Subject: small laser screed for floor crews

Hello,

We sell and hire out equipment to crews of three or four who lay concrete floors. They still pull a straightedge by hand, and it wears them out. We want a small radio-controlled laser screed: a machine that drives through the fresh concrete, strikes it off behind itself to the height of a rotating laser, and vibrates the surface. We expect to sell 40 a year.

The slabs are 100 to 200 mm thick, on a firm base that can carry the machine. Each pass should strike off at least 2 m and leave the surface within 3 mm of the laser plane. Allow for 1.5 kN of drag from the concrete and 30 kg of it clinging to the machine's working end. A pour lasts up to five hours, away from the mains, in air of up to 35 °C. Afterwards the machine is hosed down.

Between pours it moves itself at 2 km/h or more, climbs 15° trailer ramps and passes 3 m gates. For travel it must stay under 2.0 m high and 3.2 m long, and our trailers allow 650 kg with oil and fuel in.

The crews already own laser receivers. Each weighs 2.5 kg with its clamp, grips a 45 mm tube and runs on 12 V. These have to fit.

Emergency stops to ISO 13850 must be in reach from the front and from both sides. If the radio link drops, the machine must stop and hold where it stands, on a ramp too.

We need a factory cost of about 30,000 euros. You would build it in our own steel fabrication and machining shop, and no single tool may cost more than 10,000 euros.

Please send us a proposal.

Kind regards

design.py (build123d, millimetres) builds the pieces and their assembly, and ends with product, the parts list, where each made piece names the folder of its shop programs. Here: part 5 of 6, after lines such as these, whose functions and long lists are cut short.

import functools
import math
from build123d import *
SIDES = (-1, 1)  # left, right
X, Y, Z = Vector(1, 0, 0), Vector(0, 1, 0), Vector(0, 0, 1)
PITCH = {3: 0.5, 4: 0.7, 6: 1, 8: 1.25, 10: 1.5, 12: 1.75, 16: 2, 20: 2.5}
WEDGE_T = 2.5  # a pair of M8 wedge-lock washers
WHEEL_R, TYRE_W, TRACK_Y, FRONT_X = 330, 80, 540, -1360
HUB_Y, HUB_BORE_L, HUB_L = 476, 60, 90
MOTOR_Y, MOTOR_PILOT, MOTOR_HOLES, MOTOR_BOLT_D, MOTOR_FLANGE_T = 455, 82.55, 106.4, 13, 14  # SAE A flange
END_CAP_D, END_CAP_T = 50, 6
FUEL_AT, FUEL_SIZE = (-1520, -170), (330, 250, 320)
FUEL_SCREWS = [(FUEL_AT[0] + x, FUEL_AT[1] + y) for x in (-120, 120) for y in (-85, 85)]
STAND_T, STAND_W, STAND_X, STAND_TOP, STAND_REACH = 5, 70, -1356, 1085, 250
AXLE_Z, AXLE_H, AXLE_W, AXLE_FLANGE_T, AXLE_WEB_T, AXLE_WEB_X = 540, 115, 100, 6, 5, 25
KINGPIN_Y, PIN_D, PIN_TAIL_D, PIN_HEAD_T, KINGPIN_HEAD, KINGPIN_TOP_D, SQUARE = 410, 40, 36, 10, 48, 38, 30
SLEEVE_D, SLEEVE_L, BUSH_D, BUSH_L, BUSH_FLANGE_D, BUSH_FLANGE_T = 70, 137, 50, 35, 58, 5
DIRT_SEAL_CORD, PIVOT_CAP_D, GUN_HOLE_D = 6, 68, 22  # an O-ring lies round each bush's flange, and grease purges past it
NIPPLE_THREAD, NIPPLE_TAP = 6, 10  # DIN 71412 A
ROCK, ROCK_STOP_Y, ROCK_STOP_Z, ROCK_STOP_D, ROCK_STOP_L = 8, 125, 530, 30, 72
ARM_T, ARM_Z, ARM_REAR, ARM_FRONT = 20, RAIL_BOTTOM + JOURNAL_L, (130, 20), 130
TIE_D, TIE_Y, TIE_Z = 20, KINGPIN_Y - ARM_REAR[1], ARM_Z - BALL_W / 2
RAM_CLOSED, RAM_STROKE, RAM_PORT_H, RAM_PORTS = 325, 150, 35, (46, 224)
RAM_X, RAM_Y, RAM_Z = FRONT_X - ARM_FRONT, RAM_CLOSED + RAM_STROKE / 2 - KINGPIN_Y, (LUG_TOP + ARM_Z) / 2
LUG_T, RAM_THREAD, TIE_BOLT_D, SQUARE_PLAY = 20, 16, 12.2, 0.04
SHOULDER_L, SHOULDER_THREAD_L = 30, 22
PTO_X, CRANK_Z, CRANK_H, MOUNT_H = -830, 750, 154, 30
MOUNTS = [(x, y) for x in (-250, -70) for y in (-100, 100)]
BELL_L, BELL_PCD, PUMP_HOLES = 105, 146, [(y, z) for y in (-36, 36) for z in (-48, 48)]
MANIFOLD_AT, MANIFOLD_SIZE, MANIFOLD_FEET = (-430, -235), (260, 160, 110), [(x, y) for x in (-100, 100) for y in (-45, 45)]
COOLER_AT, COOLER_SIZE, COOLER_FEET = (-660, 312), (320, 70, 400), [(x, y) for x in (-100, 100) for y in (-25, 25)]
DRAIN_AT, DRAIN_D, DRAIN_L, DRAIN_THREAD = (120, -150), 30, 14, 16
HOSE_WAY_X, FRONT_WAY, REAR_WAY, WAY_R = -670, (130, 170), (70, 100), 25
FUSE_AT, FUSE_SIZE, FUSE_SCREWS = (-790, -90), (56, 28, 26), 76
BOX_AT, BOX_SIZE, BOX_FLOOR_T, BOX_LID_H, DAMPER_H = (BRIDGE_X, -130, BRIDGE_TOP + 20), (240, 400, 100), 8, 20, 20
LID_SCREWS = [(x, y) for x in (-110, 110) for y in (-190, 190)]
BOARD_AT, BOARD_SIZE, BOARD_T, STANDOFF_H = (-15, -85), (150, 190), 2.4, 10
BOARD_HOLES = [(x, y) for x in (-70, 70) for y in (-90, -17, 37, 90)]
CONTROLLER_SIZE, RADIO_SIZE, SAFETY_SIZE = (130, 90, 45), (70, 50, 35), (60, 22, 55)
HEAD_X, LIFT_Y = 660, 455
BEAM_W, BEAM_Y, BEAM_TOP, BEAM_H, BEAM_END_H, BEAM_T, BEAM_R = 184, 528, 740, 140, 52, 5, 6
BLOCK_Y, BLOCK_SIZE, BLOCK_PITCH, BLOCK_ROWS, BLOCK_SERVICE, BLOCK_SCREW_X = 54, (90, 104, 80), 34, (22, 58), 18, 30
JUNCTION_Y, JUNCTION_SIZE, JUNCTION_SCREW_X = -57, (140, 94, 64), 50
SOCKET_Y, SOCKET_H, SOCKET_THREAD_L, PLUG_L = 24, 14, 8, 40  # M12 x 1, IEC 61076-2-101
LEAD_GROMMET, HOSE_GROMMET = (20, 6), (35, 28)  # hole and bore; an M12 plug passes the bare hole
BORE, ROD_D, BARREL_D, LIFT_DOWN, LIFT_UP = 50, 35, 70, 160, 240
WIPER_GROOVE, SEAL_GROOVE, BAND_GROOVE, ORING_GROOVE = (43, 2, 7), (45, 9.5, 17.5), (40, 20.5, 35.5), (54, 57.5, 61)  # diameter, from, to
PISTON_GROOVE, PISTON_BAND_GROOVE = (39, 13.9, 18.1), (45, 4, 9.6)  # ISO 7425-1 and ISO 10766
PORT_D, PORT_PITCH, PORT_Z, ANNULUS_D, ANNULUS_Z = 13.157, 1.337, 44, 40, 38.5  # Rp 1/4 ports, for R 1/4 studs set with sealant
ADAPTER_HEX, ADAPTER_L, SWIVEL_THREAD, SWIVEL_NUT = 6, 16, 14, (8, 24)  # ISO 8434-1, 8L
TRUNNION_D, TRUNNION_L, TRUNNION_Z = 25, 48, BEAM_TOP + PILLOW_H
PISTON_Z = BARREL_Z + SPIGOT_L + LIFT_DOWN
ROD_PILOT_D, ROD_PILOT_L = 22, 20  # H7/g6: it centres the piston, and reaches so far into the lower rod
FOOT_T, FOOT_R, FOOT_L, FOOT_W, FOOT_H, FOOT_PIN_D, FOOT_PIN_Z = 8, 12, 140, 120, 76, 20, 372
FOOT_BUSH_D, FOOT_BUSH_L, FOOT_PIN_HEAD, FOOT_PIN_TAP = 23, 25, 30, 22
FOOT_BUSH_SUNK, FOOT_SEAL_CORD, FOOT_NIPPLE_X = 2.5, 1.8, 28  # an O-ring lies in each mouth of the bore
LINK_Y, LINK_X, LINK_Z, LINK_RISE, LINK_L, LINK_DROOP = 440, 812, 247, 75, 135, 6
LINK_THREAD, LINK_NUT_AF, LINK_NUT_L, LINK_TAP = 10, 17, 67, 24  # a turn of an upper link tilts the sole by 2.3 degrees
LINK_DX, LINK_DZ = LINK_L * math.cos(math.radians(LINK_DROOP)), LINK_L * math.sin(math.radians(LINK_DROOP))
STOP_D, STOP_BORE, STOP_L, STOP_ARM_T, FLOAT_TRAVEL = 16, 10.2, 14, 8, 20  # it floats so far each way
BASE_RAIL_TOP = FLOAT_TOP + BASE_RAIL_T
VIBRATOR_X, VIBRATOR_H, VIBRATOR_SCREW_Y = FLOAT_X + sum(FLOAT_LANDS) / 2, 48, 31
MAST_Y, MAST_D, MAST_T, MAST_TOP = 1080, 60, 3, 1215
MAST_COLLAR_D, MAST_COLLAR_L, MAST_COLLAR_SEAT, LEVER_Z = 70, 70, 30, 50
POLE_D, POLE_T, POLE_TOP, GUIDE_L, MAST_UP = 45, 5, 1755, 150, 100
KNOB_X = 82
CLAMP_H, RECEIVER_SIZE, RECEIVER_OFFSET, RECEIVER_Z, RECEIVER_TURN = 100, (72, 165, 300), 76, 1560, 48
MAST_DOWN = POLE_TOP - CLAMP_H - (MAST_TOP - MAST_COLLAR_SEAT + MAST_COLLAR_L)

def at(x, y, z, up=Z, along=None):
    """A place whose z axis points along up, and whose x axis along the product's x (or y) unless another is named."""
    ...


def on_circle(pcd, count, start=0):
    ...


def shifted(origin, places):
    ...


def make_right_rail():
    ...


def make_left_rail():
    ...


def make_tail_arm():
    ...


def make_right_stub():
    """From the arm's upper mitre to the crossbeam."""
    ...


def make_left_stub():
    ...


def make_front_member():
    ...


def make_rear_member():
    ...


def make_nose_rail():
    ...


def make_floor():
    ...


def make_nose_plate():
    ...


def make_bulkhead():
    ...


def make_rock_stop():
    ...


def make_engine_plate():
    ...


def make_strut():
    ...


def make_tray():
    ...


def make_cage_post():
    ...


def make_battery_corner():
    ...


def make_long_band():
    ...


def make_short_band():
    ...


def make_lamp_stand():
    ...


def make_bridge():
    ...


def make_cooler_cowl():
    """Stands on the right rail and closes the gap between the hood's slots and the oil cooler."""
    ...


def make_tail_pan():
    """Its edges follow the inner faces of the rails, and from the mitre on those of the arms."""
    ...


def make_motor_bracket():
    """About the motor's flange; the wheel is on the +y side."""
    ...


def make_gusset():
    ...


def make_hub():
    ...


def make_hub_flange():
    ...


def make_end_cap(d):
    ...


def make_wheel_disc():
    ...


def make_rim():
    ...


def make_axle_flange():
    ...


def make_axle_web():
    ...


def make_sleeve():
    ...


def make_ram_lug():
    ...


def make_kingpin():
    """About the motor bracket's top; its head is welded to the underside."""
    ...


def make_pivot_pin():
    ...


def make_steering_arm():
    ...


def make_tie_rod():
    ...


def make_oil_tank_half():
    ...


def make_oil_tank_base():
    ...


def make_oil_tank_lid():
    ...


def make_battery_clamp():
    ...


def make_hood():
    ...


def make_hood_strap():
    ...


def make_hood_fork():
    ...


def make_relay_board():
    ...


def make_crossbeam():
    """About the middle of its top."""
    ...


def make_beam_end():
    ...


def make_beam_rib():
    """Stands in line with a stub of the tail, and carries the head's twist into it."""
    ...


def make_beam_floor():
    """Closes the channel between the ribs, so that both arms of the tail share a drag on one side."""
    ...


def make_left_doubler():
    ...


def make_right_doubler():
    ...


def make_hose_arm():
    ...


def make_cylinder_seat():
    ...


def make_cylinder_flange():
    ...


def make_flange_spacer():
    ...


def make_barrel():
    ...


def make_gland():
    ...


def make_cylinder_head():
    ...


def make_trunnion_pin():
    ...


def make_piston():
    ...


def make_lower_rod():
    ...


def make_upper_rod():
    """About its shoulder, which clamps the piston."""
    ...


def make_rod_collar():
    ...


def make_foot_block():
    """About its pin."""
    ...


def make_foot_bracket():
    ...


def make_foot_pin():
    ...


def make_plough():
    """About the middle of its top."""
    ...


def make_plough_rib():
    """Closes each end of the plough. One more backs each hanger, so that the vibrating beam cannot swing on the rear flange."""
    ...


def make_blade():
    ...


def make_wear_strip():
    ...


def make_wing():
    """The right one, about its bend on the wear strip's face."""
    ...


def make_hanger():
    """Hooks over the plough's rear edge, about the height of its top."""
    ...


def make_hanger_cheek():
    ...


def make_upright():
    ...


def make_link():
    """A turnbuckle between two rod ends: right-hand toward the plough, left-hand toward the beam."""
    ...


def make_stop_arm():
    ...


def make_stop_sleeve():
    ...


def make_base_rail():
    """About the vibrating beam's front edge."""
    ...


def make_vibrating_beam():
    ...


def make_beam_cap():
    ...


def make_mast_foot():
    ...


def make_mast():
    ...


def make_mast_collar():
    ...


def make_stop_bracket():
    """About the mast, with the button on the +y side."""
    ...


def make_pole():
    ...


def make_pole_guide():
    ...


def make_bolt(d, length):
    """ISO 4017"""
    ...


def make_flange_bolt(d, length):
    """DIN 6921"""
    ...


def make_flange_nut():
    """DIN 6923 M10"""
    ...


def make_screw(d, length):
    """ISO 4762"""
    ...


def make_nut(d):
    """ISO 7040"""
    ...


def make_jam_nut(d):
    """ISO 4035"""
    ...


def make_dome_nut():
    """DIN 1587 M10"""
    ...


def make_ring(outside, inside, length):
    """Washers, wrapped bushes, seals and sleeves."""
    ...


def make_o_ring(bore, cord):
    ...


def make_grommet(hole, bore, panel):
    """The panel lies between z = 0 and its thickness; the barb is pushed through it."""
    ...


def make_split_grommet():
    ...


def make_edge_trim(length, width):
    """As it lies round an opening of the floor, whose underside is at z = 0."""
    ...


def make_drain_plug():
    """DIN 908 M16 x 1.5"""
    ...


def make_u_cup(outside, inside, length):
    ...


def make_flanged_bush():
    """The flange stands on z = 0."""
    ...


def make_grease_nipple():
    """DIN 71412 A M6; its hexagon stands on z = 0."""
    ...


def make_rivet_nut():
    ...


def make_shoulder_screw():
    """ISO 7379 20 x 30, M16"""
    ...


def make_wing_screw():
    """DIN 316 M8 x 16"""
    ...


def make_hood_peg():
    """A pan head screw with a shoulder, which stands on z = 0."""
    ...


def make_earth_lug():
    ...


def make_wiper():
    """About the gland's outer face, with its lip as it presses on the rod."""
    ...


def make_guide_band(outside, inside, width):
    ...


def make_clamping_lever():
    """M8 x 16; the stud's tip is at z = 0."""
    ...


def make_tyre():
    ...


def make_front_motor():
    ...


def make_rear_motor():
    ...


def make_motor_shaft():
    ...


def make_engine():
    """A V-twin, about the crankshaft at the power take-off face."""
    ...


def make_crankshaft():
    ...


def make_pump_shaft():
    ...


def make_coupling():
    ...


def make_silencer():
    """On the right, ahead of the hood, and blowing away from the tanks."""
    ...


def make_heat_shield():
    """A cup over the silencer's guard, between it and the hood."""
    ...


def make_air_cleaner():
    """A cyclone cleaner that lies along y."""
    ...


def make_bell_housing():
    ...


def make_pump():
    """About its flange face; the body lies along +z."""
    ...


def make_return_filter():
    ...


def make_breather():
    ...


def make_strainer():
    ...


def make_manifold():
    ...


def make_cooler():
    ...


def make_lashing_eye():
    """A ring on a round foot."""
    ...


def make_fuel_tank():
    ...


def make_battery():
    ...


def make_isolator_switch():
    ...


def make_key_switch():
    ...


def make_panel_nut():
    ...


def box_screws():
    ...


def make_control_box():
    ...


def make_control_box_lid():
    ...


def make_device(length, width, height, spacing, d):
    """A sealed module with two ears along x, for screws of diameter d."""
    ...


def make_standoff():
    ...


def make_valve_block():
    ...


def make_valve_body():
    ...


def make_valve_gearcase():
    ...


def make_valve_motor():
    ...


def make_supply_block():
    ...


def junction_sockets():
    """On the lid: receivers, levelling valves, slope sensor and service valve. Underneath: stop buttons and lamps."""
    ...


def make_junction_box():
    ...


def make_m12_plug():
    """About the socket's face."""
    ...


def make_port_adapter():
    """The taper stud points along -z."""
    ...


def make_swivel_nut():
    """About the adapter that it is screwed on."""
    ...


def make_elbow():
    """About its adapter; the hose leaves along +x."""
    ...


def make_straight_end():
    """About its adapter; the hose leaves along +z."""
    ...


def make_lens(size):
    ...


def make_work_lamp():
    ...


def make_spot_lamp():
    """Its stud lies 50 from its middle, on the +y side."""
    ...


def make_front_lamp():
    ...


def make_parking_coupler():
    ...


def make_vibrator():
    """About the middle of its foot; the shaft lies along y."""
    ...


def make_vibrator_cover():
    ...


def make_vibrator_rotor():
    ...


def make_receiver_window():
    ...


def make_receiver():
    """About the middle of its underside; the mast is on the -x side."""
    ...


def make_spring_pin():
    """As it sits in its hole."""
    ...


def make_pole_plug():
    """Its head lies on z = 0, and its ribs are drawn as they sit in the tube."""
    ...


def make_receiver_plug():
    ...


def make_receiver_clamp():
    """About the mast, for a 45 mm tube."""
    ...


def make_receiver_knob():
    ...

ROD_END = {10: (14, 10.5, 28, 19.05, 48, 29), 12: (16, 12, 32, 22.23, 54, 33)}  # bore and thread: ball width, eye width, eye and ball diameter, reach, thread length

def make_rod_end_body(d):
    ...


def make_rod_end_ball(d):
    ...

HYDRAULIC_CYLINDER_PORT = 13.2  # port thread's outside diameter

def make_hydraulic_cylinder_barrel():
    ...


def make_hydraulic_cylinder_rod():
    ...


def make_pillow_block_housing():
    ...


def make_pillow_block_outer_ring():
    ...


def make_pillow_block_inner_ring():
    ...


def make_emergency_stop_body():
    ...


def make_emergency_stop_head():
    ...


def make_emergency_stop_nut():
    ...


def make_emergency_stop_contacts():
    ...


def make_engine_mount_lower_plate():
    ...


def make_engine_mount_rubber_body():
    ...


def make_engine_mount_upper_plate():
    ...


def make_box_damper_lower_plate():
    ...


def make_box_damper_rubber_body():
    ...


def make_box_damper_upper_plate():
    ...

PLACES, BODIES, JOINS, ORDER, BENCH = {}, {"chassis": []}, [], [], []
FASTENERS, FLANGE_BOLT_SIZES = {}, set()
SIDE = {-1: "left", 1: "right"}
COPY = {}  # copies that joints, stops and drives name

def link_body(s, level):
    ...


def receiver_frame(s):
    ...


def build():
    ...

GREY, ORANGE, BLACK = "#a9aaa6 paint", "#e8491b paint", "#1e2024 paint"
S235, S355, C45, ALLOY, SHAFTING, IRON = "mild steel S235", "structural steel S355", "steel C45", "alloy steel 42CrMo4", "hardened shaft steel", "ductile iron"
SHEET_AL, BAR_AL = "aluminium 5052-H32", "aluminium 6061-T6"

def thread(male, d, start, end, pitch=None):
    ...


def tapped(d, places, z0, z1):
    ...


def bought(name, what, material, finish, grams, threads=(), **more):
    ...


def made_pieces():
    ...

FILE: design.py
def bought_pieces():
    steel, plastic, alu, pu = "steel", "PA6-GF30", "aluminium", "TPU"
    engine = "V-twin petrol engine 570 cc, 13 kW, electric start, stop by earthing, 50 A alternator, shaft 25.4, with cyclone air cleaner and shielded silencer"
    motor = "orbital hydraulic wheel motor 200 cm3, SAE A flange, 32 mm keyed shaft on taper roller bearings, 4 kN radial"
    braked = "orbital hydraulic wheel motor 200 cm3 with spring-applied brake, SAE A flange, 32 mm keyed shaft on taper roller bearings"
    ram = "hydraulic cylinder 40/25 x 150, eye ends for 20 mm pins, 180 bar"
    pump, pillow = "tandem gear pump 8 + 3 cm3, 200 bar, 18 mm keyed shaft, 36.5 pilot", "pillow block UCP205, shaft 25, 36.5 high, bolts 105 apart"
    valve = "motor-driven proportional levelling valve 5 l/min with load-holding checks and hand override, 12 V 2 A, CAN"
    vibrator = "vibrator motor 12 V 160 W, 3600 rpm, 2 kN, IP66"
    receiver = "laser receiver, 360 degrees, 12 V 3 W, CAN, with clamp for a 45 mm mast"
    work, front, spot = "LED work lamp 12 V 18 W", "LED work lamp 12 V 18 W on a pedestal", "LED spot lamp 12 V 10 W"
    enclosure = "polycarbonate enclosure 240 x 400 x 120, IP66, with lid, gasket, brass inserts and nine M20 cable glands"
    stop, yellow = "emergency stop button 22 mm, 40 mm head, twist release, 2 NC in a sealed case with lead, IP69K front and rear", "#e0b010 plastic"
    mount, damper = "rubber buffer mount 40 x 30 M8, stud 23 mm and tapped hole", "rubber buffer mount 20 x 20 M6, stud 18 mm and tapped hole"
    elbow, straight = (f"hose end DN6, {shape}, with swivel nut M14 x 1.5, ISO 8434-1 8L" for shape in ("90 degrees", "straight"))
    shaft_end = HUB_Y - MOTOR_Y + HUB_BORE_L - 1

    def panel_thread(panel):
        return [thread(True, 22, (0, 0, 0), (0, 0, -panel - 12), 1.5)]

    def stud(x, y, z):
        return [thread(True, 8, (x, y, z), (x, y, z - 20))]

    def rod_end(name, d, hand, kind, grams, ball_grams):
        what, (reach, threaded) = f"rod end M{d}, male, {hand}-hand, bore {d}, {kind}", ROD_END[d][-2:]
        return [(name, what, steel, "bright steel", grams, [thread(True, d, (0, 0, -reach), (0, 0, threaded - reach)) | {"hand": hand}]),
                (f"{name} ball", what, "bearing steel", "chrome", ball_grams)]

    rows = [
        ("Tyre", "solid lugged tyre 660 x 80, cure-on, for a 510 mm rim", "rubber NR", "#55564e rubber", 9500),
        ("Front motor", motor, "cast iron", ORANGE, 6200),
        ("Front motor shaft", motor, steel, "bright steel", 1200, tapped(12, [(0, 0)], shaft_end, shaft_end - 28)),
        ("Rear motor", braked, "cast iron", BLACK, 9500),
        ("Rear motor shaft", braked, steel, "bright steel", 1200, tapped(12, [(0, 0)], shaft_end, shaft_end - 28)),
        ("Flanged bush", "flanged bronze bush ISO 4379, 40 x 50 x 40, with grease grooves", "phosphor bronze", "bronze", 280),
        ("Foot bush", "wrapped bush 20 x 23 x 25, acetal lined, with grease pockets", steel, "bronze", 19),
        ("Grease nipple", "grease nipple DIN 71412 A M6, straight", steel, "zinc steel", 3.1, [thread(True, NIPPLE_THREAD, (0, 0, 0), (0, 0, -5.5))]),
        *rod_end("Rod end", 12, "right", "19 kN", 59, 26),
        *rod_end("Link rod end", LINK_THREAD, "right", "stainless, PTFE lined", 37, 17),
        *rod_end("Left-hand rod end", LINK_THREAD, "left", "stainless, PTFE lined", 37, 17),
        ("Left-hand jam nut", "thin hexagon nut M10, left-hand, DIN 439", steel, "zinc steel", 6, [thread(False, LINK_THREAD, (0, 0, 0), (0, 0, 5)) | {"hand": "left"}]),
        ("Steering cylinder", ram, steel, BLACK, 2309, [thread(False, HYDRAULIC_CYLINDER_PORT, (x, 0, RAM_PORT_H), (x, 0, RAM_PORT_H - 12), PORT_PITCH) for x in RAM_PORTS]),
        ("Steering rod", ram, steel, "chrome", 1469),
        ("Shoulder screw", "shoulder screw 20 x 30, M16, ISO 7379, 12.9", steel, "blackened steel", 180, [thread(True, RAM_THREAD, (0, 0, -SHOULDER_L), (0, 0, -SHOULDER_L - SHOULDER_THREAD_L))]),
        *[(f"Flange bolt M{d}x{length}", f"hex flange bolt M{d} x {length}, class 8.8, DIN 6921, with locking ribs", steel, "zinc steel",
           round(7.85e-3 * make_flange_bolt(d, length).volume), [thread(True, d, (0, 0, 0), (0, 0, -length))]) for d, length in sorted(FLANGE_BOLT_SIZES)],
        ("Flange nut", "serrated flange nut M10, class 8, zinc plated, DIN 6923", steel, "zinc steel", 12, tapped(10, [(0, 0)], 0, 10)),
        ("Wedge washer", "wedge-lock washer pair M8, 8.7 x 13.5 x 2.5", steel, "zinc steel", 1.5),
        ("Screw seal", "bonded seal M6, 6.7 x 11 x 1, nitrile", steel, "zinc steel", 0.4),
        ("Drain seal", "copper sealing ring 16 x 20 x 1.5", "copper", "copper", 1.5),
        ("Drain plug", "screw plug DIN908 M16x1.5, steel, hexagon socket 8", steel, "zinc steel", 22, [thread(True, DRAIN_THREAD, (0, 0, 0), (0, 0, -12), 1.5)]),
        ("Drain boss", "aluminium weld boss M16 x 1.5, 30 x 14", BAR_AL, "aluminium", 19, [thread(False, DRAIN_THREAD, (0, 0, 0), (0, 0, DRAIN_L), 1.5)]),
        *[(f"{name} grommet", f"{kind} cable grommet {hole} x {bore} for {BEAM_T} mm plate", "rubber", "black rubber", grams)
          for name, kind, (hole, bore), grams in (("Lead", "split", LEAD_GROMMET, 3), ("Hose", "open", HOSE_GROMMET, 6))],
        *[(f"{name} edge trim", f"rubber edge trim 10 x 6 for 3 mm sheet, {length} long", "rubber", "black rubber", grams) for name, length, grams in (("Front", 560, 23), ("Rear", 300, 12))],
        ("Fuse holder", "MIDI fuse holder with cover and 60 A fuse, 32 V", plastic, "black plastic", 55),
        ("Earth lug", "tinned tube cable lug 25 mm2, M8", "copper", "zinc steel", 12),
        ("Wing screw", "wing screw M8 x 16, DIN 316", steel, "zinc steel", 22, [thread(True, 8, (0, 0, 0), (0, 0, -16))]),
        ("Hood peg", "slotted pan head screw with shoulder 11 x 4, M8 x 14", steel, "zinc steel", 17, [thread(True, 8, (0, 0, 0), (0, 0, -14))]),
        ("Lashing eye", "weld-on lashing eye 48 x 28, forged, 500 daN", S355, GREY, 125),
        ("Rivet nut", "steel rivet nut M8, low head", steel, "zinc steel", 6, tapped(8, [(0, 0)], -4, -15)),
        ("Engine", engine, alu, BLACK, 33000, [*tapped(8, MOUNTS, -CRANK_H, 26 - CRANK_H), *(thread(False, 8, (0, y, z), (-20, y, z)) for y, z in on_circle(BELL_PCD, 4, 45))]),
        ("Crankshaft", engine, steel, "bright steel", 1400),
        ("Silencer", engine, steel, "#8d8d92 paint", 3000),
        ("Heat shield", engine, steel, "zinc steel", 410),
        ("Air cleaner", engine, "PP", "black plastic", 1800),
        ("Engine mount stud", mount, steel, "zinc steel", 28, [thread(True, 8, (0, 0, 0), (0, 0, -23))]),
        ("Engine mount rubber", mount, "rubber NR", "black rubber", 36.6),
        ("Engine mount plate", mount, steel, "zinc steel", 22.2, tapped(8, [(0, 0)], MOUNT_H, MOUNT_H - 8)),
        ("Box damper stud", damper, steel, "zinc steel", 8.6, [thread(True, 6, (0, 0, 0), (0, 0, -18))]),
        ("Box damper rubber", damper, "rubber NR", "black rubber", 5.6),
        ("Box damper plate", damper, steel, "zinc steel", 5.8, tapped(6, [(0, 0)], DAMPER_H, DAMPER_H - 6)),
        ("Coupling", "jaw coupling size 28, bores 25.4 and 18, keyed", steel, "blackened steel", 1100),
        ("Bell housing", "bell housing, 146 mm engine flange to group 2 gear pump, with a pilot at each end", alu, "aluminium", 1200, tapped(8, PUMP_HOLES, BELL_L, BELL_L - 14)),
        ("Pump", pump, alu, "aluminium", 4600),
        ("Pump shaft", pump, steel, "bright steel", 700),
        ("Return filter", "tank-top return filter 40 l/min, 10 micron, with gasket", alu, BLACK, 900),
        ("Breather", "filler breather with strainer basket, dipstick and gasket", steel, "chrome", 250),
        ("Strainer", "tank-top suction strainer with stand pipe and gasket, DN25", steel, "zinc steel", 600),
        ("Manifold", "drive manifold with load-sensing unloaders, normally open dump valve, travel, counterbalance, brake and steering valves, "
         "four-way flow divider with normally closed bypass, tow valve, hand pump, reliefs 140 bar (steering 70 bar), seven coils 12 V 1.5 A", alu, "aluminium", 16500, tapped(8, MANIFOLD_FEET, 0, 18)),
        ("Oil cooler", "oil cooler 7 kW at 40 K, with guarded suction fan 12 V 96 W and thermostat 50 C", alu, "aluminium", 7500, tapped(8, COOLER_FEET, 0, 18)),
        ("Fuel tank", "petrol tank 22 l with vented cap, tap and four M8 brass inserts", "HDPE", "black plastic", 2600, tapped(8, shifted((-FUEL_AT[0], -FUEL_AT[1]), FUEL_SCREWS), 0, 14)),
        ("Battery", "lead-acid starter battery 12 V 45 Ah, LBN1, 207 x 175 x 175, with pole covers", "PP", "black plastic", 12000),
        ("Isolator switch", "battery isolator switch 12 V 200 A, IP67", plastic, "red plastic", 120, panel_thread(STAND_T)),
        ("Stop button", stop, "PA6", yellow, 14, [thread(True, 22, (0, 0, -13), (0, 0, -0.5), 1.5)]),
        ("Stop button head", stop, "PA6", "red plastic", 14),
        ("Stop button nut", stop, "PA6", "grey plastic", 4, [thread(False, 22, (0, 0, -8), (0, 0, -2), 1.5)]),
        ("Stop button contacts", stop, "PA6", "grey plastic", 28),
        ("Key switch", "key switch 22 mm, off, run, start, 12 V 10 A", "zinc", "chrome", 70, panel_thread(3)),
        ("Panel nut", "panel nut M22 x 1.5", "brass", "nickel", 9, [thread(False, 22, (0, 0, 0), (0, 0, 5), 1.5)]),
        ("Control box", enclosure, "PC", "dark grey plastic", 1700, [*tapped(4, LID_SCREWS, BOX_SIZE[2], BOX_SIZE[2] - 16),
                *tapped(4, box_screws(), BOX_FLOOR_T, 1), *tapped(3, shifted(BOARD_AT, BOARD_HOLES), BOX_FLOOR_T, 1)]),
        ("Control box lid", enclosure + ": its lid", "PC", "dark grey plastic", 550),
        ("Standoff", "hexagon standoff M3 x 10, male and female", "brass", "brass", 2, [thread(True, 3, (0, 0, 0), (0, 0, -6)), *tapped(3, [(0, 0)], STANDOFF_H, STANDOFF_H - 7)]),
        ("Controller", "mobile machine controller 12 V, CAN, watchdog, sixteen current-controlled outputs 3 A on a supply pin of their own", alu, "aluminium", 700),
        ("Radio receiver", "radio remote control receiver 12 V 2 W, 433 MHz, CAN, with two stop contacts that open when the link is lost", plastic, "orange plastic", 250),
        ("Safety relay", "two-channel safety relay 12 V, 6 A contacts, with a feedback loop for a plain contact", plastic, yellow, 180),
        ("Junction box", "junction box 140 x 94 x 64, IP67, 12 V, terminals 57 A, four cable glands, eleven M12 sockets", alu, "#8f918f paint", 900,
         [*tapped(8, [(s * JUNCTION_SCREW_X, 0) for s in SIDES], 0, 14),
          *(thread(True, 12, *(tuple((socket * Pos(0, 0, z)).position) for z in (SOCKET_H - SOCKET_THREAD_L, SOCKET_H)), 1) for socket in junction_sockets())]),
        ("M12 plug", "moulded M12 plug, five poles, A-coded, 4 A, IP67", plastic, "black plastic", 15, [thread(False, 12, (0, 0, -SOCKET_THREAD_L), (0, 0, 0), 1)]),
        ("Slope sensor", "two-axis slope sensor 12 V 1 W, 0.05 degrees, CAN, IP67", alu, "#8f918f paint", 450),
        ("Valve block", valve, alu, "aluminium", 1500),
        ("Valve body", valve, steel, BLACK, 2400),
        ("Valve gearcase", valve, alu, "aluminium", 600),
        ("Valve motor", valve, steel, BLACK, 700),
        ("Supply block", "pressure-reducing and service valve block, two coils 12 V 1.5 A", alu, "#8f918f paint", 2800, tapped(8, [(s * BLOCK_SCREW_X, 0) for s in SIDES], 0, 18)),
        ("Port adapter", "straight hydraulic adapter R1/4 to M14 x 1.5, ISO 8434-1 8L", steel, "zinc steel", 28,
         [thread(True, PORT_D, (0, 0, 0), (0, 0, -11), PORT_PITCH), thread(True, SWIVEL_THREAD, (0, 0, ADAPTER_HEX), (0, 0, ADAPTER_L), 1.5)]),
        ("Port elbow", elbow, steel, "zinc steel", 70),
        ("Straight end", straight, steel, "zinc steel", 45),
        *[(name, what, steel, "zinc steel", 16, [thread(False, SWIVEL_THREAD, (0, 0, SWIVEL_NUT[0]), (0, 0, ADAPTER_L + 2), 1.5)])
          for name, what in (("Swivel nut", elbow), ("Straight end nut", straight))],
        ("Parking coupler", "parking socket for a flat-face quick coupler, M8 stud", plastic, "black plastic", 60, stud(0, 0, 0)),
        ("Work lamp", work, alu, BLACK, 420, stud(0, 0, -58)),
        ("Work lamp lens", work, "PC", "white plastic", 35),
        ("Front lamp", front, alu, BLACK, 480, stud(0, 0, 0)),
        ("Front lamp lens", front, "PC", "white plastic", 35),
        ("Spot lamp", spot, alu, BLACK, 260, stud(0, 50, -55)),
        ("Spot lamp lens", spot, "PC", "grey plastic", 15),
        ("Pillow block", pillow, "cast iron", "#3c4048 paint", 610),
        ("Pillow block outer ring", pillow, "bearing steel 100Cr6", "bright steel", 105),
        ("Pillow block inner ring", pillow, "bearing steel 100Cr6", "bright steel", 86),
        ("Rod guide band", "split guide band 35 x 40 x 15, ISO 10766, fabric and resin", "phenolic laminate", "brown plastic", 6),
        ("Piston guide band", "split guide band 45 x 50 x 5.6, ISO 10766, fabric and resin", "phenolic laminate", "brown plastic", 3),
        ("Wiper", "hydraulic rod wiper 35 x 43 x 5/7, ISO 6195 A, polyurethane", pu, "blue plastic", 2),
        ("Rod seal", "hydraulic rod seal 35 x 45 x 7, polyurethane u-cup, 400 bar", pu, "blue plastic", 4),
        ("Piston seal", "double-acting hydraulic piston seal 50 x 39 x 4.2, polyurethane on a nitrile ring, 250 bar", pu, "blue plastic", 4),
        ("Vibrator", vibrator, alu, ORANGE, 3100),
        ("Vibrator cover", vibrator, alu, ORANGE, 115),
        ("Vibrator rotor", vibrator, steel, "bright steel", 2100),
        ("Spring pin", "slotted spring pin ISO 8752 8 x 50", "spring steel", "blackened steel", 12),
        ("Pole plug", "ribbed end plug for tube 45 x 5", "LDPE", "black plastic", 9),
        ("Clamping lever", "clamping lever M8 x 16, 63 long, brass tip", "zinc", "red paint", 70, [thread(True, 8, (0, 0, 0), (0, 0, 16))]),
        ("Receiver", receiver, "PC", yellow, 1500),
        ("Receiver window", receiver, "PC", "#a81820 plastic", 60),
        ("Receiver clamp", receiver, alu, "#e0b010 paint", 700, [thread(False, 8, (-KNOB_X, 0, CLAMP_H / 2), (-POLE_D / 2, 0, CLAMP_H / 2))]),
        ("Receiver knob", receiver, steel, "black plastic", 70, [thread(True, 8, (0, 0, 0), (0, 0, POLE_D / 2 - KNOB_X))]),
        ("Receiver plug", receiver, plastic, "black plastic", 30),
    ]
    pieces = {name: {"bought": standard} for name, standard in FASTENERS.items()}
    pieces |= {"Dome nut": {"bought": "DIN1587 M10"}, "Jam nut": {"bought": "ISO4035 M12"}, "Link jam nut": {"bought": "ISO4035 M10"},
               "Washer M10": {"bought": "ISO7089 M10"}, "Washer M20": {"bought": "ISO7089 M20"},
               "Gland O-ring": {"bought": "ORING 54x2.5", "material": "rubber NBR"}, "Piston O-ring": {"bought": "ORING 22x2", "material": "rubber NBR"},
               "Dirt seal": {"bought": "ORING 58x6", "material": "rubber NBR"}, "Foot seal": {"bought": "ORING 20x1.8", "material": "rubber NBR"}}
    pieces |= bought("Pin washer", "large washer M8, 8.4 x 24 x 2", steel, "zinc steel", 6)
    for row in rows:
        pieces |= bought(*row, **({"flexible": True} if row[0].endswith("grommet") else {}))
    return pieces


def hinge(name, on, moves, place, axis, **more):
    return {"name": name, "type": "hinge", "on": on, "moves": moves, "at": place, "axis": tuple(axis), **more}


def slide(name, on, moves, place, axis, span, **more):
    return {"name": name, "type": "slide", "on": on, "moves": moves, "at": place, "axis": tuple(axis), "range": span, **more}


def pin(a, b, place, axis):
    return {"between": [a, b], "at": place, "axis": tuple(axis)}


def mechanism():
    """Joints, stops, loops and drives."""
    tie_x, ram_eye = FRONT_X + ARM_REAR[0], (RAM_X, -KINGPIN_Y, RAM_Z)
    rise, fall = (round(math.degrees(math.asin((LINK_DZ + s * FLOAT_TRAVEL) / LINK_L)) - LINK_DROOP, 2) for s in SIDES)
    joints = [
        hinge("axle rock", "chassis", "axle", (FRONT_X, 0, AXLE_Z), X, range=[-ROCK, ROCK], holds_by="load"),
        hinge("steering cylinder swing", "axle", "steering barrel", (RAM_X, RAM_Y, RAM_Z), Z, range=[-1, 5]),
        slide("steering", "steering barrel", "steering rod", ram_eye, -Y, [-RAM_STROKE / 2, RAM_STROKE / 2]),
        *[hinge(f"{SIDE[s]} kingpin", "axle", f"{SIDE[s]} knuckle", (FRONT_X, s * KINGPIN_Y, AXLE_Z), Z, range=span) for s, span in zip(SIDES, ([-36, 36], [-42, 32]))],
        hinge("tie rod swing", "left knuckle", "tie rod", (tie_x, -TIE_Y, TIE_Z), Z, range=[-38, 39]),
        hinge("crankshaft", "chassis", "crank", (PTO_X, 0, CRANK_Z), X),  # it runs at 3000 rpm on the engine's own governor, and drives the pump
        hinge("trunnion", "chassis", "left barrel", (HEAD_X, -LIFT_Y, TRUNNION_Z), X, range=[-10, 10]),
        slide("left lift", "left barrel", "left rod", (HEAD_X, -LIFT_Y, PISTON_Z), Z, [-LIFT_DOWN, LIFT_UP]),
        slide("right lift", "chassis", "right rod", (HEAD_X, LIFT_Y, PISTON_Z), Z, [-LIFT_DOWN, LIFT_UP]),
        hinge("head roll", "right rod", "head", (HEAD_X, LIFT_Y, FOOT_PIN_Z), X, range=[-17, 17]),  # room for one lift alone; the slope sensor stops it at 5 degrees
        hinge("beam float", "head", link_body(-1, 0), (LINK_X, -LINK_Y, LINK_Z), Y, range=[rise, fall], holds_by="load"),
        *[hinge(link_body(s, k), "head", link_body(s, k), (LINK_X, s * LINK_Y, LINK_Z + k * LINK_RISE), Y, range=[rise - 1, fall + 1]) for s, k in ((-1, 1), (1, 0), (1, 1))],
        hinge("beam pivot", link_body(-1, 0), "float", (LINK_X + LINK_DX, -LINK_Y, LINK_Z - LINK_DZ), Y, range=[-1 - fall, 1 - rise]),
        hinge("vibrator", "float", "vibrator", (VIBRATOR_X, 0, BASE_RAIL_TOP + VIBRATOR_H), Y),
    ]
    loops = [
        pin("steering rod", "left knuckle", ram_eye, Z),
        pin("tie rod", "right knuckle", (tie_x, TIE_Y, TIE_Z), Z),
        pin("left rod", "head", (HEAD_X, -LIFT_Y, FOOT_PIN_Z), X),
        *[pin(link_body(s, k), "float", (LINK_X + LINK_DX, s * LINK_Y, LINK_Z - LINK_DZ + k * LINK_RISE), Y) for s, k in ((-1, 1), (1, 0), (1, 1))],
    ]
    stops = [
        *[{"joint": "axle rock", "at": s * ROCK, "between": ["Axle web-2", "Rock stop-1"]} for s in SIDES],
        *[{"joint": "steering", "at": s * RAM_STROKE / 2, "between": ["Steering rod-1", "Steering cylinder-1"]} for s in SIDES],
        {"joint": "beam float", "at": fall, "between": ["Stop arm-1", "Stop sleeve-1"]},
        {"joint": "beam float", "at": rise, "between": ["Stop arm-1", "Stop sleeve-2"]},
    ]
    drives = [
        {"joint": "steering", "by": ["Steering cylinder-1", "Steering rod-1"], "rated": 3850, "peak": 5350, "speed": 38},  # pulling, at 50 and 70 bar
        {"joint": "vibrator", "by": ["Vibrator-1", "Vibrator rotor-1"], "rated": 0.35, "peak": 1, "speed": 21600},
    ]
    wheels = []
    for k, s in enumerate(SIDES, 1):
        side, lever = SIDE[s], receiver_frame(s) * at(-POLE_D / 2, 0, MAST_TOP - MAST_COLLAR_SEAT + LEVER_Z, -X)
        for end, x, on in (("front", FRONT_X, f"{side} knuckle"), ("rear", 0, "chassis")):
            wheel = f"{end} {side} wheel"
            joints.append(hinge(wheel, on, wheel, (x, s * TRACK_Y, WHEEL_R), -Y))
            drives.append({"joint": wheel, "by": COPY[wheel], "rated": 270, "peak": 380, "speed": 138, "brake": end == "rear"})  # at 100 and 140 bar
            wheels.append([wheel, COPY[wheel + " tyre"]])
        joints.append({**hinge(f"{side} mast clamp", "head", f"{side} lever", tuple(lever.position), Plane(lever).z_dir, range=[0, 3600]), "type": "screw", "pitch": PITCH[8], "comes_out": True})
        joints.append(slide(f"{side} mast", "head", f"{side} pole", (HEAD_X, s * MAST_Y, MAST_TOP), Z, [-MAST_DOWN, MAST_UP],
                            after={f"{side} mast clamp": 90}, holds_by=[f"Clamping lever-{k}", f"Pole-{k}"]))
        stops += [
            {"joint": f"{side} lift", "at": -LIFT_DOWN, "between": [f"Piston-{k}", f"Cylinder head-{k}"]},
            {"joint": f"{side} lift", "at": LIFT_UP, "between": [f"Piston-{k}", f"Gland-{k}"]},
            {"joint": f"{side} mast", "at": -MAST_DOWN, "between": [f"Receiver clamp-{k}", f"Mast collar-{k}"]},
            {"joint": f"{side} mast", "at": MAST_UP, "between": [f"Pole guide-{k}", f"Mast collar-{k}"]},
        ]
        # At 100 and 140 bar. The brake is the levelling valve's pair of load-holding checks
        drives.append({"joint": f"{side} lift", "by": [f"Barrel-{k}", f"Piston-{k}"], "rated": 10000, "peak": 14000, "speed": 50, "brake": True})
    return {"joints": joints, "loops": loops, "stops": stops, "drives": drives, "rolls": {"along": [-1, 0, 0], "wheels": wheels}}


if __name__ == "__main__":
    build()
    assembly = Compound(children=[
        *[place * make_front_member() for place in PLACES["Front member"]],  # Front member
        *[place * make_left_rail() for place in PLACES["Left rail"]],  # Left rail

        *[place * make_right_rail() for place in PLACES["Right rail"]],  # Right rail
        *[place * make_rear_member() for place in PLACES["Rear member"]],  # Rear member
        *[place * make_floor() for place in PLACES["Floor"]],  # Floor
        *[place * make_nose_rail() for place in PLACES["Nose rail"]],  # Nose rail
        *[place * make_bulkhead() for place in PLACES["Bulkhead"]],  # Bulkhead
        *[place * make_nose_plate() for place in PLACES["Nose plate"]],  # Nose plate
        *[place * make_rock_stop() for place in PLACES["Rock stop"]],  # Rock stop
        *[place * make_engine_plate() for place in PLACES["Engine plate"]],  # Engine plate
        *[place * make_strut() for place in PLACES["Strut"]],  # Strut
        *[place * make_tray() for place in PLACES["Tray"]],  # Tray
        *[place * make_cage_post() for place in PLACES["Cage post"]],  # Cage post
        *[place * make_battery_corner() for place in PLACES["Battery corner"]],  # Battery corner
        *[place * make_short_band() for place in PLACES["Short band"]],  # Short band
        *[place * make_long_band() for place in PLACES["Long band"]],  # Long band
        *[place * make_lamp_stand() for place in PLACES["Lamp stand"]],  # Lamp stand
        *[place * make_tail_pan() for place in PLACES["Tail pan"]],  # Tail pan
        *[place * make_tail_arm() for place in PLACES["Tail arm"]],  # Tail arm
        *[place * make_left_stub() for place in PLACES["Left stub"]],  # Left stub
        *[place * make_right_stub() for place in PLACES["Right stub"]],  # Right stub
        *[place * make_crossbeam() for place in PLACES["Crossbeam"]],  # Crossbeam
        *[place * make_beam_end() for place in PLACES["Beam end"]],  # Beam end
        *[place * make_left_doubler() for place in PLACES["Left doubler"]],  # Left doubler
        *[place * make_right_doubler() for place in PLACES["Right doubler"]],  # Right doubler
        *[place * make_beam_rib() for place in PLACES["Beam rib"]],  # Beam rib
        *[place * make_beam_floor() for place in PLACES["Beam floor"]],  # Beam floor
        *[place * make_hose_arm() for place in PLACES["Hose arm"]],  # Hose arm
        *[place * make_bridge() for place in PLACES["Bridge"]],  # Bridge
        *[place * make_cooler_cowl() for place in PLACES["Cooler cowl"]],  # Cooler cowl
        *[place * make_motor_bracket() for place in PLACES["Rear bracket"]],  # Rear bracket
        *[place * make_gusset() for place in PLACES["Rear gusset"]],  # Rear gusset
        *[place * make_lashing_eye() for place in PLACES["Lashing eye"]],  # Lashing eye
        *[place * make_rivet_nut() for place in PLACES["Rivet nut"]],  # Rivet nut
        *[place * make_edge_trim(*FRONT_WAY) for place in PLACES["Front edge trim"]],  # Front edge trim
        *[place * make_edge_trim(*REAR_WAY) for place in PLACES["Rear edge trim"]],  # Rear edge trim
        *[place * make_axle_flange() for place in PLACES["Axle flange"]],  # Axle flange
        *[place * make_axle_web() for place in PLACES["Axle web"]],  # Axle web
        *[place * make_sleeve() for place in PLACES["Sleeve"]],  # Sleeve
        *[place * make_ram_lug() for place in PLACES["Ram lug"]],  # Ram lug
        *[place * make_flanged_bush() for place in PLACES["Flanged bush"]],  # Flanged bush
        *[place * make_o_ring(BUSH_FLANGE_D, DIRT_SEAL_CORD) for place in PLACES["Dirt seal"]],  # Dirt seal
        *[place * make_grease_nipple() for place in PLACES["Grease nipple"]],  # Grease nipple
        *[place * make_motor_bracket() for place in PLACES["Knuckle bracket"]],  # Knuckle bracket
        *[place * make_gusset() for place in PLACES["Knuckle gusset"]],  # Knuckle gusset
        *[place * make_kingpin() for place in PLACES["Kingpin"]],  # Kingpin
        *[place * make_steering_arm() for place in PLACES["Steering arm"]],  # Steering arm
        *[place * make_end_cap(END_CAP_D) for place in PLACES["End cap"]],  # End cap
        *[place * make_end_cap(PIVOT_CAP_D) for place in PLACES["Pivot cap"]],  # Pivot cap
        *[place * make_flange_bolt(12, 25) for place in PLACES["Flange bolt M12x25"]],  # Flange bolt M12x25
        *[place * make_pivot_pin() for place in PLACES["Pivot pin"]],  # Pivot pin
        *[place * make_tie_rod() for place in PLACES["Tie rod"]],  # Tie rod
        *[place * make_rod_end_body(12) for place in PLACES["Rod end"]],  # Rod end
        *[place * make_rod_end_ball(12) for place in PLACES["Rod end ball"]],  # Rod end ball
        *[place * make_jam_nut(12) for place in PLACES["Jam nut"]],  # Jam nut
        *[place * make_bolt(12, 55) for place in PLACES["Bolt M12x55"]],  # Bolt M12x55
        *[place * make_nut(12) for place in PLACES["Nut M12"]],  # Nut M12
        *[place * make_hydraulic_cylinder_barrel() for place in PLACES["Steering cylinder"]],  # Steering cylinder
        *[place * make_hydraulic_cylinder_rod() for place in PLACES["Steering rod"]],  # Steering rod
        *[place * make_port_adapter() for place in PLACES["Port adapter"]],  # Port adapter
        *[place * make_elbow() for place in PLACES["Port elbow"]],  # Port elbow
        *[place * make_swivel_nut() for place in PLACES["Swivel nut"]],  # Swivel nut
        *[place * make_straight_end() for place in PLACES["Straight end"]],  # Straight end
        *[place * make_swivel_nut() for place in PLACES["Straight end nut"]],  # Straight end nut
        *[place * make_ring(37, 21, 3) for place in PLACES["Washer M20"]],  # Washer M20
        *[place * make_shoulder_screw() for place in PLACES["Shoulder screw"]],  # Shoulder screw
        *[place * make_device(*FUSE_SIZE, FUSE_SCREWS, 6) for place in PLACES["Fuse holder"]],  # Fuse holder
        *[place * make_bolt(6, 20) for place in PLACES["Bolt M6x20"]],  # Bolt M6x20
        *[place * make_nut(6) for place in PLACES["Nut M6"]],  # Nut M6
        *[place * make_earth_lug() for place in PLACES["Earth lug"]],  # Earth lug
        *[place * make_engine() for place in PLACES["Engine"]],  # Engine
        *[place * make_crankshaft() for place in PLACES["Crankshaft"]],  # Crankshaft
        *[place * make_silencer() for place in PLACES["Silencer"]],  # Silencer
        *[place * make_heat_shield() for place in PLACES["Heat shield"]],  # Heat shield
        *[place * make_air_cleaner() for place in PLACES["Air cleaner"]],  # Air cleaner
        *[place * make_engine_mount_lower_plate() for place in PLACES["Engine mount stud"]],  # Engine mount stud
        *[place * make_engine_mount_rubber_body() for place in PLACES["Engine mount rubber"]],  # Engine mount rubber
        *[place * make_engine_mount_upper_plate() for place in PLACES["Engine mount plate"]],  # Engine mount plate
        *[place * make_coupling() for place in PLACES["Coupling"]],  # Coupling
        *[place * make_bell_housing() for place in PLACES["Bell housing"]],  # Bell housing
        *[place * make_ring(13.5, 8.7, WEDGE_T) for place in PLACES["Wedge washer"]],  # Wedge washer
        *[place * make_screw(8, 25) for place in PLACES["Screw M8x25"]],  # Screw M8x25
        *[place * make_pump() for place in PLACES["Pump"]],  # Pump
        *[place * make_pump_shaft() for place in PLACES["Pump shaft"]],  # Pump shaft
        *[place * make_screw(8, 30) for place in PLACES["Screw M8x30"]],  # Screw M8x30
        *[place * make_bolt(8, 16) for place in PLACES["Bolt M8x16"]],  # Bolt M8x16
        *[place * make_oil_tank_base() for place in PLACES["Oil tank base"]],  # Oil tank base
        *[place * make_ring(DRAIN_D, DRAIN_THREAD, DRAIN_L) for place in PLACES["Drain boss"]],  # Drain boss
        *[place * make_oil_tank_half() for place in PLACES["Oil tank half"]],  # Oil tank half
        *[place * make_oil_tank_lid() for place in PLACES["Oil tank lid"]],  # Oil tank lid
        *[place * make_ring(20, 16.2, 1.5) for place in PLACES["Drain seal"]],  # Drain seal
        *[place * make_drain_plug() for place in PLACES["Drain plug"]],  # Drain plug
        *[place * make_return_filter() for place in PLACES["Return filter"]],  # Return filter
        *[place * make_breather() for place in PLACES["Breather"]],  # Breather
        *[place * make_strainer() for place in PLACES["Strainer"]],  # Strainer
        *[place * make_screw(6, 16) for place in PLACES["Screw M6x16"]],  # Screw M6x16
        *[place * make_bolt(8, 20) for place in PLACES["Bolt M8x20"]],  # Bolt M8x20
        *[place * make_nut(8) for place in PLACES["Nut M8"]],  # Nut M8
        *[place * make_manifold() for place in PLACES["Manifold"]],  # Manifold
        *[place * make_flange_bolt(8, 16) for place in PLACES["Flange bolt M8x16"]],  # Flange bolt M8x16
        *[place * make_cooler() for place in PLACES["Oil cooler"]],  # Oil cooler
        *[place * make_isolator_switch() for place in PLACES["Isolator switch"]],  # Isolator switch
        *[place * make_panel_nut() for place in PLACES["Panel nut"]],  # Panel nut
        *[place * make_emergency_stop_body() for place in PLACES["Stop button"]],  # Stop button
        *[place * make_emergency_stop_head() for place in PLACES["Stop button head"]],  # Stop button head
        *[place * make_emergency_stop_nut() for place in PLACES["Stop button nut"]],  # Stop button nut
        *[place * make_emergency_stop_contacts() for place in PLACES["Stop button contacts"]],  # Stop button contacts
        *[place * make_fuel_tank() for place in PLACES["Fuel tank"]],  # Fuel tank
        *[place * make_battery() for place in PLACES["Battery"]],  # Battery
        *[place * make_battery_clamp() for place in PLACES["Battery clamp"]],  # Battery clamp
        *[place * make_bolt(8, 200) for place in PLACES["Bolt M8x200"]],  # Bolt M8x200
        *[place * make_front_lamp() for place in PLACES["Front lamp"]],  # Front lamp
        *[place * make_lens(102) for place in PLACES["Front lamp lens"]],  # Front lamp lens
        *[place * make_box_damper_lower_plate() for place in PLACES["Box damper stud"]],  # Box damper stud
        *[place * make_box_damper_rubber_body() for place in PLACES["Box damper rubber"]],  # Box damper rubber
        *[place * make_box_damper_upper_plate() for place in PLACES["Box damper plate"]],  # Box damper plate
        *[place * make_control_box() for place in PLACES["Control box"]],  # Control box
        *[place * make_ring(11, 6.7, 1) for place in PLACES["Screw seal"]],  # Screw seal
        *[place * make_screw(6, 12) for place in PLACES["Screw M6x12"]],  # Screw M6x12
        *[place * make_standoff() for place in PLACES["Standoff"]],  # Standoff
        *[place * make_relay_board() for place in PLACES["Relay board"]],  # Relay board
        *[place * make_screw(3, 6) for place in PLACES["Screw M3x6"]],  # Screw M3x6
        *[place * make_device(*CONTROLLER_SIZE, 150, 4) for place in PLACES["Controller"]],  # Controller
        *[place * make_device(*RADIO_SIZE, 88, 4) for place in PLACES["Radio receiver"]],  # Radio receiver
        *[place * make_device(*SAFETY_SIZE, 76, 4) for place in PLACES["Safety relay"]],  # Safety relay
        *[place * make_screw(4, 10) for place in PLACES["Screw M4x10"]],  # Screw M4x10
        *[place * make_key_switch() for place in PLACES["Key switch"]],  # Key switch
        *[place * make_control_box_lid() for place in PLACES["Control box lid"]],  # Control box lid
        *[place * make_screw(4, 30) for place in PLACES["Screw M4x30"]],  # Screw M4x30
        *[place * make_front_motor() for place in PLACES["Front motor"]],  # Front motor
        *[place * make_motor_shaft() for place in PLACES["Front motor shaft"]],  # Front motor shaft
        *[place * make_bolt(12, 40) for place in PLACES["Bolt M12x40"]],  # Bolt M12x40
        *[place * make_hub() for place in PLACES["Hub"]],  # Hub
        *[place * make_hub_flange() for place in PLACES["Hub flange"]],  # Hub flange
        *[place * make_wheel_disc() for place in PLACES["Wheel disc"]],  # Wheel disc
        *[place * make_rim() for place in PLACES["Rim"]],  # Rim
        *[place * make_tyre() for place in PLACES["Tyre"]],  # Tyre
        *[place * make_rear_motor() for place in PLACES["Rear motor"]],  # Rear motor
        *[place * make_motor_shaft() for place in PLACES["Rear motor shaft"]],  # Rear motor shaft
        *[place * make_split_grommet() for place in PLACES["Lead grommet"]],  # Lead grommet
        *[place * make_grommet(*HOSE_GROMMET, BEAM_T) for place in PLACES["Hose grommet"]],  # Hose grommet
        *[place * make_valve_block() for place in PLACES["Valve block"]],  # Valve block
        *[place * make_valve_body() for place in PLACES["Valve body"]],  # Valve body
        *[place * make_valve_gearcase() for place in PLACES["Valve gearcase"]],  # Valve gearcase
        *[place * make_valve_motor() for place in PLACES["Valve motor"]],  # Valve motor
        *[place * make_bolt(8, 45) for place in PLACES["Bolt M8x45"]],  # Bolt M8x45
        *[place * make_work_lamp() for place in PLACES["Work lamp"]],  # Work lamp
        *[place * make_lens(102) for place in PLACES["Work lamp lens"]],  # Work lamp lens
        *[place * make_spot_lamp() for place in PLACES["Spot lamp"]],  # Spot lamp
        *[place * make_lens(70) for place in PLACES["Spot lamp lens"]],  # Spot lamp lens
        *[place * make_supply_block() for place in PLACES["Supply block"]],  # Supply block
        *[place * make_junction_box() for place in PLACES["Junction box"]],  # Junction box
        *[place * make_m12_plug() for place in PLACES["M12 plug"]],  # M12 plug
        *[place * make_cylinder_head() for place in PLACES["Cylinder head"]],  # Cylinder head
        *[place * make_wiper() for place in PLACES["Wiper"]],  # Wiper
        *[place * make_guide_band(BAND_GROOVE[0], ROD_D + 0.05, 14.8) for place in PLACES["Rod guide band"]],  # Rod guide band
        *[place * make_u_cup(SEAL_GROOVE[0] + 0.6, ROD_D - 0.7, 7) for place in PLACES["Rod seal"]],  # Rod seal
        *[place * make_o_ring(ORING_GROOVE[0], 2.5) for place in PLACES["Gland O-ring"]],  # Gland O-ring
        *[place * make_barrel() for place in PLACES["Barrel"]],  # Barrel
        *[place * make_piston() for place in PLACES["Piston"]],  # Piston
        *[place * make_o_ring(ROD_PILOT_D, 2) for place in PLACES["Piston O-ring"]],  # Piston O-ring
        *[place * make_lower_rod() for place in PLACES["Lower rod"]],  # Lower rod
        *[place * make_ring(BORE + 0.6, PISTON_GROOVE[0] - 0.8, 4) for place in PLACES["Piston seal"]],  # Piston seal
        *[place * make_guide_band(BORE - 0.05, PISTON_BAND_GROOVE[0], 5.4) for place in PLACES["Piston guide band"]],  # Piston guide band
        *[place * make_upper_rod() for place in PLACES["Upper rod"]],  # Upper rod
        *[place * make_gland() for place in PLACES["Gland"]],  # Gland
        *[place * make_trunnion_pin() for place in PLACES["Trunnion pin"]],  # Trunnion pin
        *[place * make_pillow_block_housing() for place in PLACES["Pillow block"]],  # Pillow block
        *[place * make_pillow_block_outer_ring() for place in PLACES["Pillow block outer ring"]],  # Pillow block outer ring
        *[place * make_pillow_block_inner_ring() for place in PLACES["Pillow block inner ring"]],  # Pillow block inner ring
        *[place * make_ring(20, 10.5, 2) for place in PLACES["Washer M10"]],  # Washer M10
        *[place * make_bolt(10, 45) for place in PLACES["Bolt M10x45"]],  # Bolt M10x45
        *[place * make_nut(10) for place in PLACES["Nut M10"]],  # Nut M10
        *[place * make_rod_collar() for place in PLACES["Rod collar"]],  # Rod collar
        *[place * make_foot_block() for place in PLACES["Foot block"]],  # Foot block
        *[place * make_ring(FOOT_BUSH_D, FOOT_PIN_D, FOOT_BUSH_L) for place in PLACES["Foot bush"]],  # Foot bush
        *[place * make_o_ring(FOOT_PIN_D, FOOT_SEAL_CORD) for place in PLACES["Foot seal"]],  # Foot seal
        *[place * make_cylinder_seat() for place in PLACES["Cylinder seat"]],  # Cylinder seat
        *[place * make_flange_spacer() for place in PLACES["Flange spacer"]],  # Flange spacer
        *[place * make_cylinder_flange() for place in PLACES["Cylinder flange"]],  # Cylinder flange
        *[place * make_bolt(12, 110) for place in PLACES["Bolt M12x110"]],  # Bolt M12x110
        *[place * make_plough() for place in PLACES["Plough"]],  # Plough
        *[place * make_plough_rib() for place in PLACES["Plough rib"]],  # Plough rib
        *[place * make_foot_bracket() for place in PLACES["Foot bracket"]],  # Foot bracket
        *[place * make_bolt(10, 30) for place in PLACES["Bolt M10x30"]],  # Bolt M10x30
        *[place * make_flange_nut() for place in PLACES["Flange nut"]],  # Flange nut
        *[place * make_wear_strip() for place in PLACES["Wear strip"]],  # Wear strip
        *[place * make_wing() for place in PLACES["Wing"]],  # Wing
        *[place * make_flange_bolt(10, 30) for place in PLACES["Flange bolt M10x30"]],  # Flange bolt M10x30
        *[place * make_blade() for place in PLACES["Blade"]],  # Blade
        *[place * make_hanger() for place in PLACES["Hanger"]],  # Hanger
        *[place * make_hanger_cheek() for place in PLACES["Hanger cheek"]],  # Hanger cheek
        *[place * make_device(60, 80, 52, 80, 6) for place in PLACES["Slope sensor"]],  # Slope sensor
        *[place * make_parking_coupler() for place in PLACES["Parking coupler"]],  # Parking coupler
        *[place * make_vibrating_beam() for place in PLACES["Vibrating beam"]],  # Vibrating beam
        *[place * make_beam_cap() for place in PLACES["Beam cap"]],  # Beam cap
        *[place * make_base_rail() for place in PLACES["Base rail"]],  # Base rail
        *[place * make_upright() for place in PLACES["Upright"]],  # Upright
        *[place * make_stop_arm() for place in PLACES["Stop arm"]],  # Stop arm
        *[place * make_vibrator() for place in PLACES["Vibrator"]],  # Vibrator
        *[place * make_vibrator_rotor() for place in PLACES["Vibrator rotor"]],  # Vibrator rotor
        *[place * make_vibrator_cover() for place in PLACES["Vibrator cover"]],  # Vibrator cover
        *[place * make_link() for place in PLACES["Link"]],  # Link
        *[place * make_rod_end_body(LINK_THREAD) for place in PLACES["Link rod end"]],  # Link rod end
        *[place * make_rod_end_ball(LINK_THREAD) for place in PLACES["Link rod end ball"]],  # Link rod end ball
        *[place * make_jam_nut(LINK_THREAD) for place in PLACES["Link jam nut"]],  # Link jam nut
        *[place * make_rod_end_body(LINK_THREAD) for place in PLACES["Left-hand rod end"]],  # Left-hand rod end
        *[place * make_rod_end_ball(LINK_THREAD) for place in PLACES["Left-hand rod end ball"]],  # Left-hand rod end ball
        *[place * make_jam_nut(LINK_THREAD) for place in PLACES["Left-hand jam nut"]],  # Left-hand jam nut
        *[place * make_bolt(10, 40) for place in PLACES["Bolt M10x40"]],  # Bolt M10x40
        *[place * make_stop_sleeve() for place in PLACES["Stop sleeve"]],  # Stop sleeve
        *[place * make_bolt(10, 55) for place in PLACES["Bolt M10x55"]],  # Bolt M10x55
        *[place * make_foot_pin() for place in PLACES["Foot pin"]],  # Foot pin
        *[place * make_ring(24, 8.4, 2) for place in PLACES["Pin washer"]],  # Pin washer
        *[place * make_mast_foot() for place in PLACES["Mast foot"]],  # Mast foot
        *[place * make_flange_bolt(10, 35) for place in PLACES["Flange bolt M10x35"]],  # Flange bolt M10x35
        *[place * make_dome_nut() for place in PLACES["Dome nut"]],  # Dome nut
        *[place * make_mast() for place in PLACES["Mast"]],  # Mast
        *[place * make_stop_bracket() for place in PLACES["Stop bracket"]],  # Stop bracket
        *[place * make_pole() for place in PLACES["Pole"]],  # Pole
        *[place * make_pole_guide() for place in PLACES["Pole guide"]],  # Pole guide
        *[place * make_spring_pin() for place in PLACES["Spring pin"]],  # Spring pin
        *[place * make_pole_plug() for place in PLACES["Pole plug"]],  # Pole plug
        *[place * make_mast_collar() for place in PLACES["Mast collar"]],  # Mast collar
        *[place * make_clamping_lever() for place in PLACES["Clamping lever"]],  # Clamping lever
        *[place * make_receiver_clamp() for place in PLACES["Receiver clamp"]],  # Receiver clamp
        *[place * make_receiver_knob() for place in PLACES["Receiver knob"]],  # Receiver knob
        *[place * make_receiver() for place in PLACES["Receiver"]],  # Receiver
        *[place * make_receiver_plug() for place in PLACES["Receiver plug"]],  # Receiver plug
        *[place * make_receiver_window() for place in PLACES["Receiver window"]],  # Receiver window
        *[place * make_hood() for place in PLACES["Hood"]],  # Hood
        *[place * make_hood_strap() for place in PLACES["Hood strap"]],  # Hood strap
        *[place * make_hood_fork() for place in PLACES["Hood fork"]],  # Hood fork
        *[place * make_hood_peg() for place in PLACES["Hood peg"]],  # Hood peg
        *[place * make_wing_screw() for place in PLACES["Wing screw"]],  # Wing screw
    ])

    product = {
        "name": "Laser-guided concrete screed",
        "yearly": 40,
        "pieces": made_pieces() | bought_pieces(),
        "bodies": BODIES,
        "joins": JOINS,
